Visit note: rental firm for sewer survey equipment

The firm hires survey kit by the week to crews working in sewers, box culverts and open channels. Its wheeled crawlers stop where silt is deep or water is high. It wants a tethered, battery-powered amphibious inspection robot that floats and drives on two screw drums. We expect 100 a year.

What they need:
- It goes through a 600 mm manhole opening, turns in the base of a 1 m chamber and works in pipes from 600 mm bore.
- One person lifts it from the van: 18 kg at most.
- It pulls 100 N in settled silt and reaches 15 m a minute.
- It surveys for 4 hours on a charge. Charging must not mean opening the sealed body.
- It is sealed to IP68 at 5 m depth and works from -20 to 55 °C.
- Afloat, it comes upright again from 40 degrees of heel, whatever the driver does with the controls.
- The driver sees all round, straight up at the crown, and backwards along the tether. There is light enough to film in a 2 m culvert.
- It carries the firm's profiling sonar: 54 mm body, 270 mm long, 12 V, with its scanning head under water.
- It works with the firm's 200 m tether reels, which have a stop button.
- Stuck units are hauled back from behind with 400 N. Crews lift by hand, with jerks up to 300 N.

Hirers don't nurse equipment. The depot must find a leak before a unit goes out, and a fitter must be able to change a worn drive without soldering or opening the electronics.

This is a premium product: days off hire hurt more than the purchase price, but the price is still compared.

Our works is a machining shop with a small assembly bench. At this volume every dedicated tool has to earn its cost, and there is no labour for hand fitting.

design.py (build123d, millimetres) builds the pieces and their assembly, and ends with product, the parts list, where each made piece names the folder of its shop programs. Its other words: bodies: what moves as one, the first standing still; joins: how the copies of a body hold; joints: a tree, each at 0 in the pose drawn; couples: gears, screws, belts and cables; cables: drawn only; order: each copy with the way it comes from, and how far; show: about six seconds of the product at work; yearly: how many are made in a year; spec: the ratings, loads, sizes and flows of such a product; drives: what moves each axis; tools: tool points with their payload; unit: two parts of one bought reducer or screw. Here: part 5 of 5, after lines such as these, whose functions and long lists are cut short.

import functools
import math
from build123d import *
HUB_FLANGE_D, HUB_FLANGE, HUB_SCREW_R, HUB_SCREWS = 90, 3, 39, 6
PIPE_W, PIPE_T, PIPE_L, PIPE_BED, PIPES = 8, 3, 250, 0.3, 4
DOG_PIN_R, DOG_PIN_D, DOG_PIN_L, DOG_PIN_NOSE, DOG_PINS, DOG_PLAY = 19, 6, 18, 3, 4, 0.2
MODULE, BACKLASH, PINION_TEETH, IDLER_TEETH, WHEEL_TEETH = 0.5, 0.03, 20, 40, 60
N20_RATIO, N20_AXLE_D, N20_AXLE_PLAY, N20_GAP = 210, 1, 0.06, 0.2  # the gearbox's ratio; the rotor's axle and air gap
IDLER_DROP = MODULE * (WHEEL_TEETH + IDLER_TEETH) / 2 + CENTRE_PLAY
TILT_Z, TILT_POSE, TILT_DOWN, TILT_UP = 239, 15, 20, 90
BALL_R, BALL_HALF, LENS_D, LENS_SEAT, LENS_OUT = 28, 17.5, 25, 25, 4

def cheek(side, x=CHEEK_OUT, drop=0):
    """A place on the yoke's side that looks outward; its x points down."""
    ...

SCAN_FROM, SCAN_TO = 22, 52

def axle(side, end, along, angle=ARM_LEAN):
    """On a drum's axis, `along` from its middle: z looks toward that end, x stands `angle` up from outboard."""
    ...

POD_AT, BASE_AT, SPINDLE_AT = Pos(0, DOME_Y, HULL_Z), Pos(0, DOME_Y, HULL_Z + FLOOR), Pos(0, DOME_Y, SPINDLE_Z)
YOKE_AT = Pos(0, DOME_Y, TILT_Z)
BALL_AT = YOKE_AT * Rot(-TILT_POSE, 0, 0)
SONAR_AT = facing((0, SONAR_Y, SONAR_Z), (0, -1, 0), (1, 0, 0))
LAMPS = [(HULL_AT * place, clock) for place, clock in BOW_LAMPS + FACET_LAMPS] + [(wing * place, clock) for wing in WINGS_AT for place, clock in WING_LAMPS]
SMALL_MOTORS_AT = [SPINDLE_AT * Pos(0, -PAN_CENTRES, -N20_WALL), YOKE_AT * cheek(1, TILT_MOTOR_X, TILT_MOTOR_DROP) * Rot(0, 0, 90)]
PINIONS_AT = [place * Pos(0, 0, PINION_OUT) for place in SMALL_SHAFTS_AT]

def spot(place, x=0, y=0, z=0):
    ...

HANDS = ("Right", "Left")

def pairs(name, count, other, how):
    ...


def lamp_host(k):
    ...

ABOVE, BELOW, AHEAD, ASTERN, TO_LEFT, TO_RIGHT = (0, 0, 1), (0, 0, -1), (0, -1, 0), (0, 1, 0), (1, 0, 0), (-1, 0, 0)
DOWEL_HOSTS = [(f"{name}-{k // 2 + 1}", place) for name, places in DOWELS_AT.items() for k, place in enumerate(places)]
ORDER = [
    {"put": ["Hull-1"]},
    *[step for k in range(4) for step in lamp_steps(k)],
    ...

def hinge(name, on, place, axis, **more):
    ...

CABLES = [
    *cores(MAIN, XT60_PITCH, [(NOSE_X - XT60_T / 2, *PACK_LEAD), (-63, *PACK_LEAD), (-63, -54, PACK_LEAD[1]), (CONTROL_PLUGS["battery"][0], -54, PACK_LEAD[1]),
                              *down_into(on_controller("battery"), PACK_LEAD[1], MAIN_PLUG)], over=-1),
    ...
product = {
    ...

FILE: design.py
    "joins": [
        *pairs("Lamp board", len(LAMPS), lamp_host, "glue"),  # thermal adhesive
        *pairs("Lamp optic", len(LAMPS), lambda k: f"Lamp board-{k + 1}", "glue"),
        *pairs("Hub insert", 4 * HUB_SCREWS, lambda k: f"{HANDS[k // (2 * HUB_SCREWS)]} drum end-{k // HUB_SCREWS % 2 + 1}", "press"),  # knurled and set with heat
        *pairs("Lip seal", 8, lambda k: f"End hub-{k // 2 + 1}", "press"),
        *pairs("Drum bearing outer ring", 4, lambda k: f"End hub-{k + 1}", "press"),
        *pairs("Dog pin", 2 * DOG_PINS, lambda k: f"Drive dog-{k // DOG_PINS + 1}", "press"),
        *pairs("Pan bearing outer ring", 2, "Pan base-1", "glue"),  # retaining compound
        *pairs("Lead bush", 4, "Hull-1", "glue"), ["Lead bush-5", "Deck-1", "glue"], ["Base bush-1", "Pan base-1", "glue"],  # neutral-cure (alkoxy) silicone sealant
        *pairs("Tilt bearing outer ring", 2, "Camera yoke-1", "glue"),  # retaining compound
        *pairs("Seal sleeve", 4, lambda k: f"{('Front axle', 'Rear stub')[k % 2]}-{k // 2 + 1}", "glue"),  # retaining compound, which also seals
        *pairs("Heat pipe", 2 * PIPES, lambda k: f"Motor can-{k // PIPES + 1}", "glue"),  # thermal adhesive
        *pairs("Motor gap filler", 2, lambda k: f"Motor can-{k + 1}", "glue"),  # it sticks as it cures
        *pairs("Dowel", len(DOWEL_HOSTS), lambda k: DOWEL_HOSTS[k][0], "press"),
        ["Sonar clamp-1", "Sonar-1", "clamp"],
        ["Idler insert-1", "Camera yoke-1", "press"], ["Keel insert-1", "Keel float-1", "press"],  # knurled and set with heat
        ["Pan circlip-1", "Pan spindle-1", "snap"], ["Slip ring rotor-1", "Pan spindle-1", "glue"],
        ["Home magnet-1", "Camera yoke-1", "glue"], ["Home magnet-2", "Camera ball-1", "glue"], ["Tilt home sensor-1", "Camera yoke-1", "glue"],
        ["Tilt wheel-1", "Camera ball-1", "glue"], ["Trunnion-1", "Camera ball-1", "glue"], ["Tilt stop pin-1", "Camera ball-1", "glue"],
        ["Test port screw-1", "Deck-1", "glue"], *pairs("Hub port screw", 4, lambda k: f"End hub-{k + 1}", "glue"),  # thread sealant
        ["Battery gauge-1", "Deck-1", "glue"], ["Modem-1", "Hull-1", "glue"], ["Desiccant-1", "Hull-1", "glue"], ["Battery pad-1", "Battery lid-1", "glue"],
        ["Battery socket-1", "Battery tub-1", "glue"],  # potting and adhesive tape
    ],
    "joints": [
        hinge("right drum", "frame", axle(-1, 1, 0), ASTERN),
        hinge("left drum", "frame", axle(1, 1, 0), ASTERN),
        hinge("pan", "frame", SPINDLE_AT, ABOVE),
        hinge("pan pinion", "frame", PINIONS_AT[0], ABOVE),
        hinge("pan rotor", "frame", SMALL_MOTORS_AT[0], ABOVE),
        hinge("tilt", "pan", YOKE_AT, TO_RIGHT, range=[-TILT_DOWN - TILT_POSE, TILT_UP - TILT_POSE]),
        hinge("tilt idler", "pan", YOKE_AT * cheek(1, drop=IDLER_DROP), TO_RIGHT),
        hinge("tilt pinion", "pan", PINIONS_AT[1], TO_RIGHT),
        hinge("tilt rotor", "pan", SMALL_MOTORS_AT[1], TO_RIGHT),
        hinge("sonar scan", "frame", SONAR_AT * Pos(0, 0, -SCAN_TO), AHEAD),
    ],
    "couples": [
        {"follows": "pan pinion", "drive": "pan", "ratio": -WHEEL_TEETH / PINION_TEETH, "between": ["Pinion-1", "Pan spindle-1"]},
        {"follows": "tilt idler", "drive": "tilt", "ratio": -WHEEL_TEETH / IDLER_TEETH, "between": ["Idler-1", "Tilt wheel-1"]},
        {"follows": "tilt pinion", "drive": "tilt idler", "ratio": -IDLER_TEETH / PINION_TEETH, "between": ["Pinion-2", "Idler-1"]},
        *[{"follows": f"{name} rotor", "drive": f"{name} pinion", "ratio": N20_RATIO, "between": [f"Camera gearmotor rotor-{k + 1}", f"Camera gearmotor shaft-{k + 1}"], "unit": True}
          for k, name in enumerate(("pan", "tilt"))],
    ],
    "drives": [
        *[{"joint": f"{hand.lower()} drum", "by": [f"Drum gearmotor-{k + 1}", f"Drum gearmotor shaft-{k + 1}"], "rated": 7.2, "peak": 12, "speed": 1200} for k, hand in enumerate(HANDS)],
        *[{"joint": name, "by": [f"Camera gearmotor-{k + 1}", f"Camera gearmotor rotor-{k + 1}"], "rated": 0.1, "peak": 0.4, "speed": 90} for k, name in enumerate(("pan", "tilt"))],
        {"joint": "sonar scan", "by": ["Sonar-1", "Sonar transducer-1"], "rated": 0.02, "peak": 0.03, "speed": 360},
    ],
    "tools": [{"on": "Camera module-1", "at": spot(BALL_AT, y=-LENS_SEAT - LENS_OUT), "payload_kg": 0}],
    "cables": CABLES,
    "order": ORDER,
    "show": [
        {"light": True, "move": {"tilt": -TILT_POSE}, "seconds": 0.5},
        {"move": {"right drum": -720, "left drum": 720, "sonar scan": 720}, "seconds": 2, "steady": True},
        {"move": {"right drum": -1080, "left drum": 1080, "sonar scan": 1080, "pan": -80, "tilt": 20}, "seconds": 1, "steady": True},
        {"move": {"right drum": -1440, "left drum": 1260, "sonar scan": 1620, "pan": 50, "tilt": 70}, "seconds": 1.5, "steady": True},
        {"move": {"right drum": -1800, "left drum": 1800, "sonar scan": 1980, "pan": 0, "tilt": 0}, "seconds": 1, "steady": True},
    ],
    # At 16 kg it rights itself with over 1.2 N m from 5 to 60 degrees of heel, against the 0.8 N m with which both drums together may heel it afloat.
    # The 292 Wh of a new, warm pack last 4.4 h of survey afloat; a worn or cold one can fall short of the 4. At 6 m a minute: drums 24 W, lamps 21, sonar 12, modem 3, cameras 3, logic 4. Hard crawling in silt takes 240 W, and leaves an hour.
    "spec": {"grams": 15000, "size": [450, 773, 320], "volts": 25.2, "watts": 67, "run_hours": 4, "ip": 68, "depth_m": 5, "celsius": [-20, 55], "use": "vehicle, outdoor, wet",
             "loads": [{"on": "Tow eye-1", "newtons": 400, "way": [0, 1, 0]}, {"on": "Handle-1", "newtons": 300, "way": [0, 0, 1]}]},
}
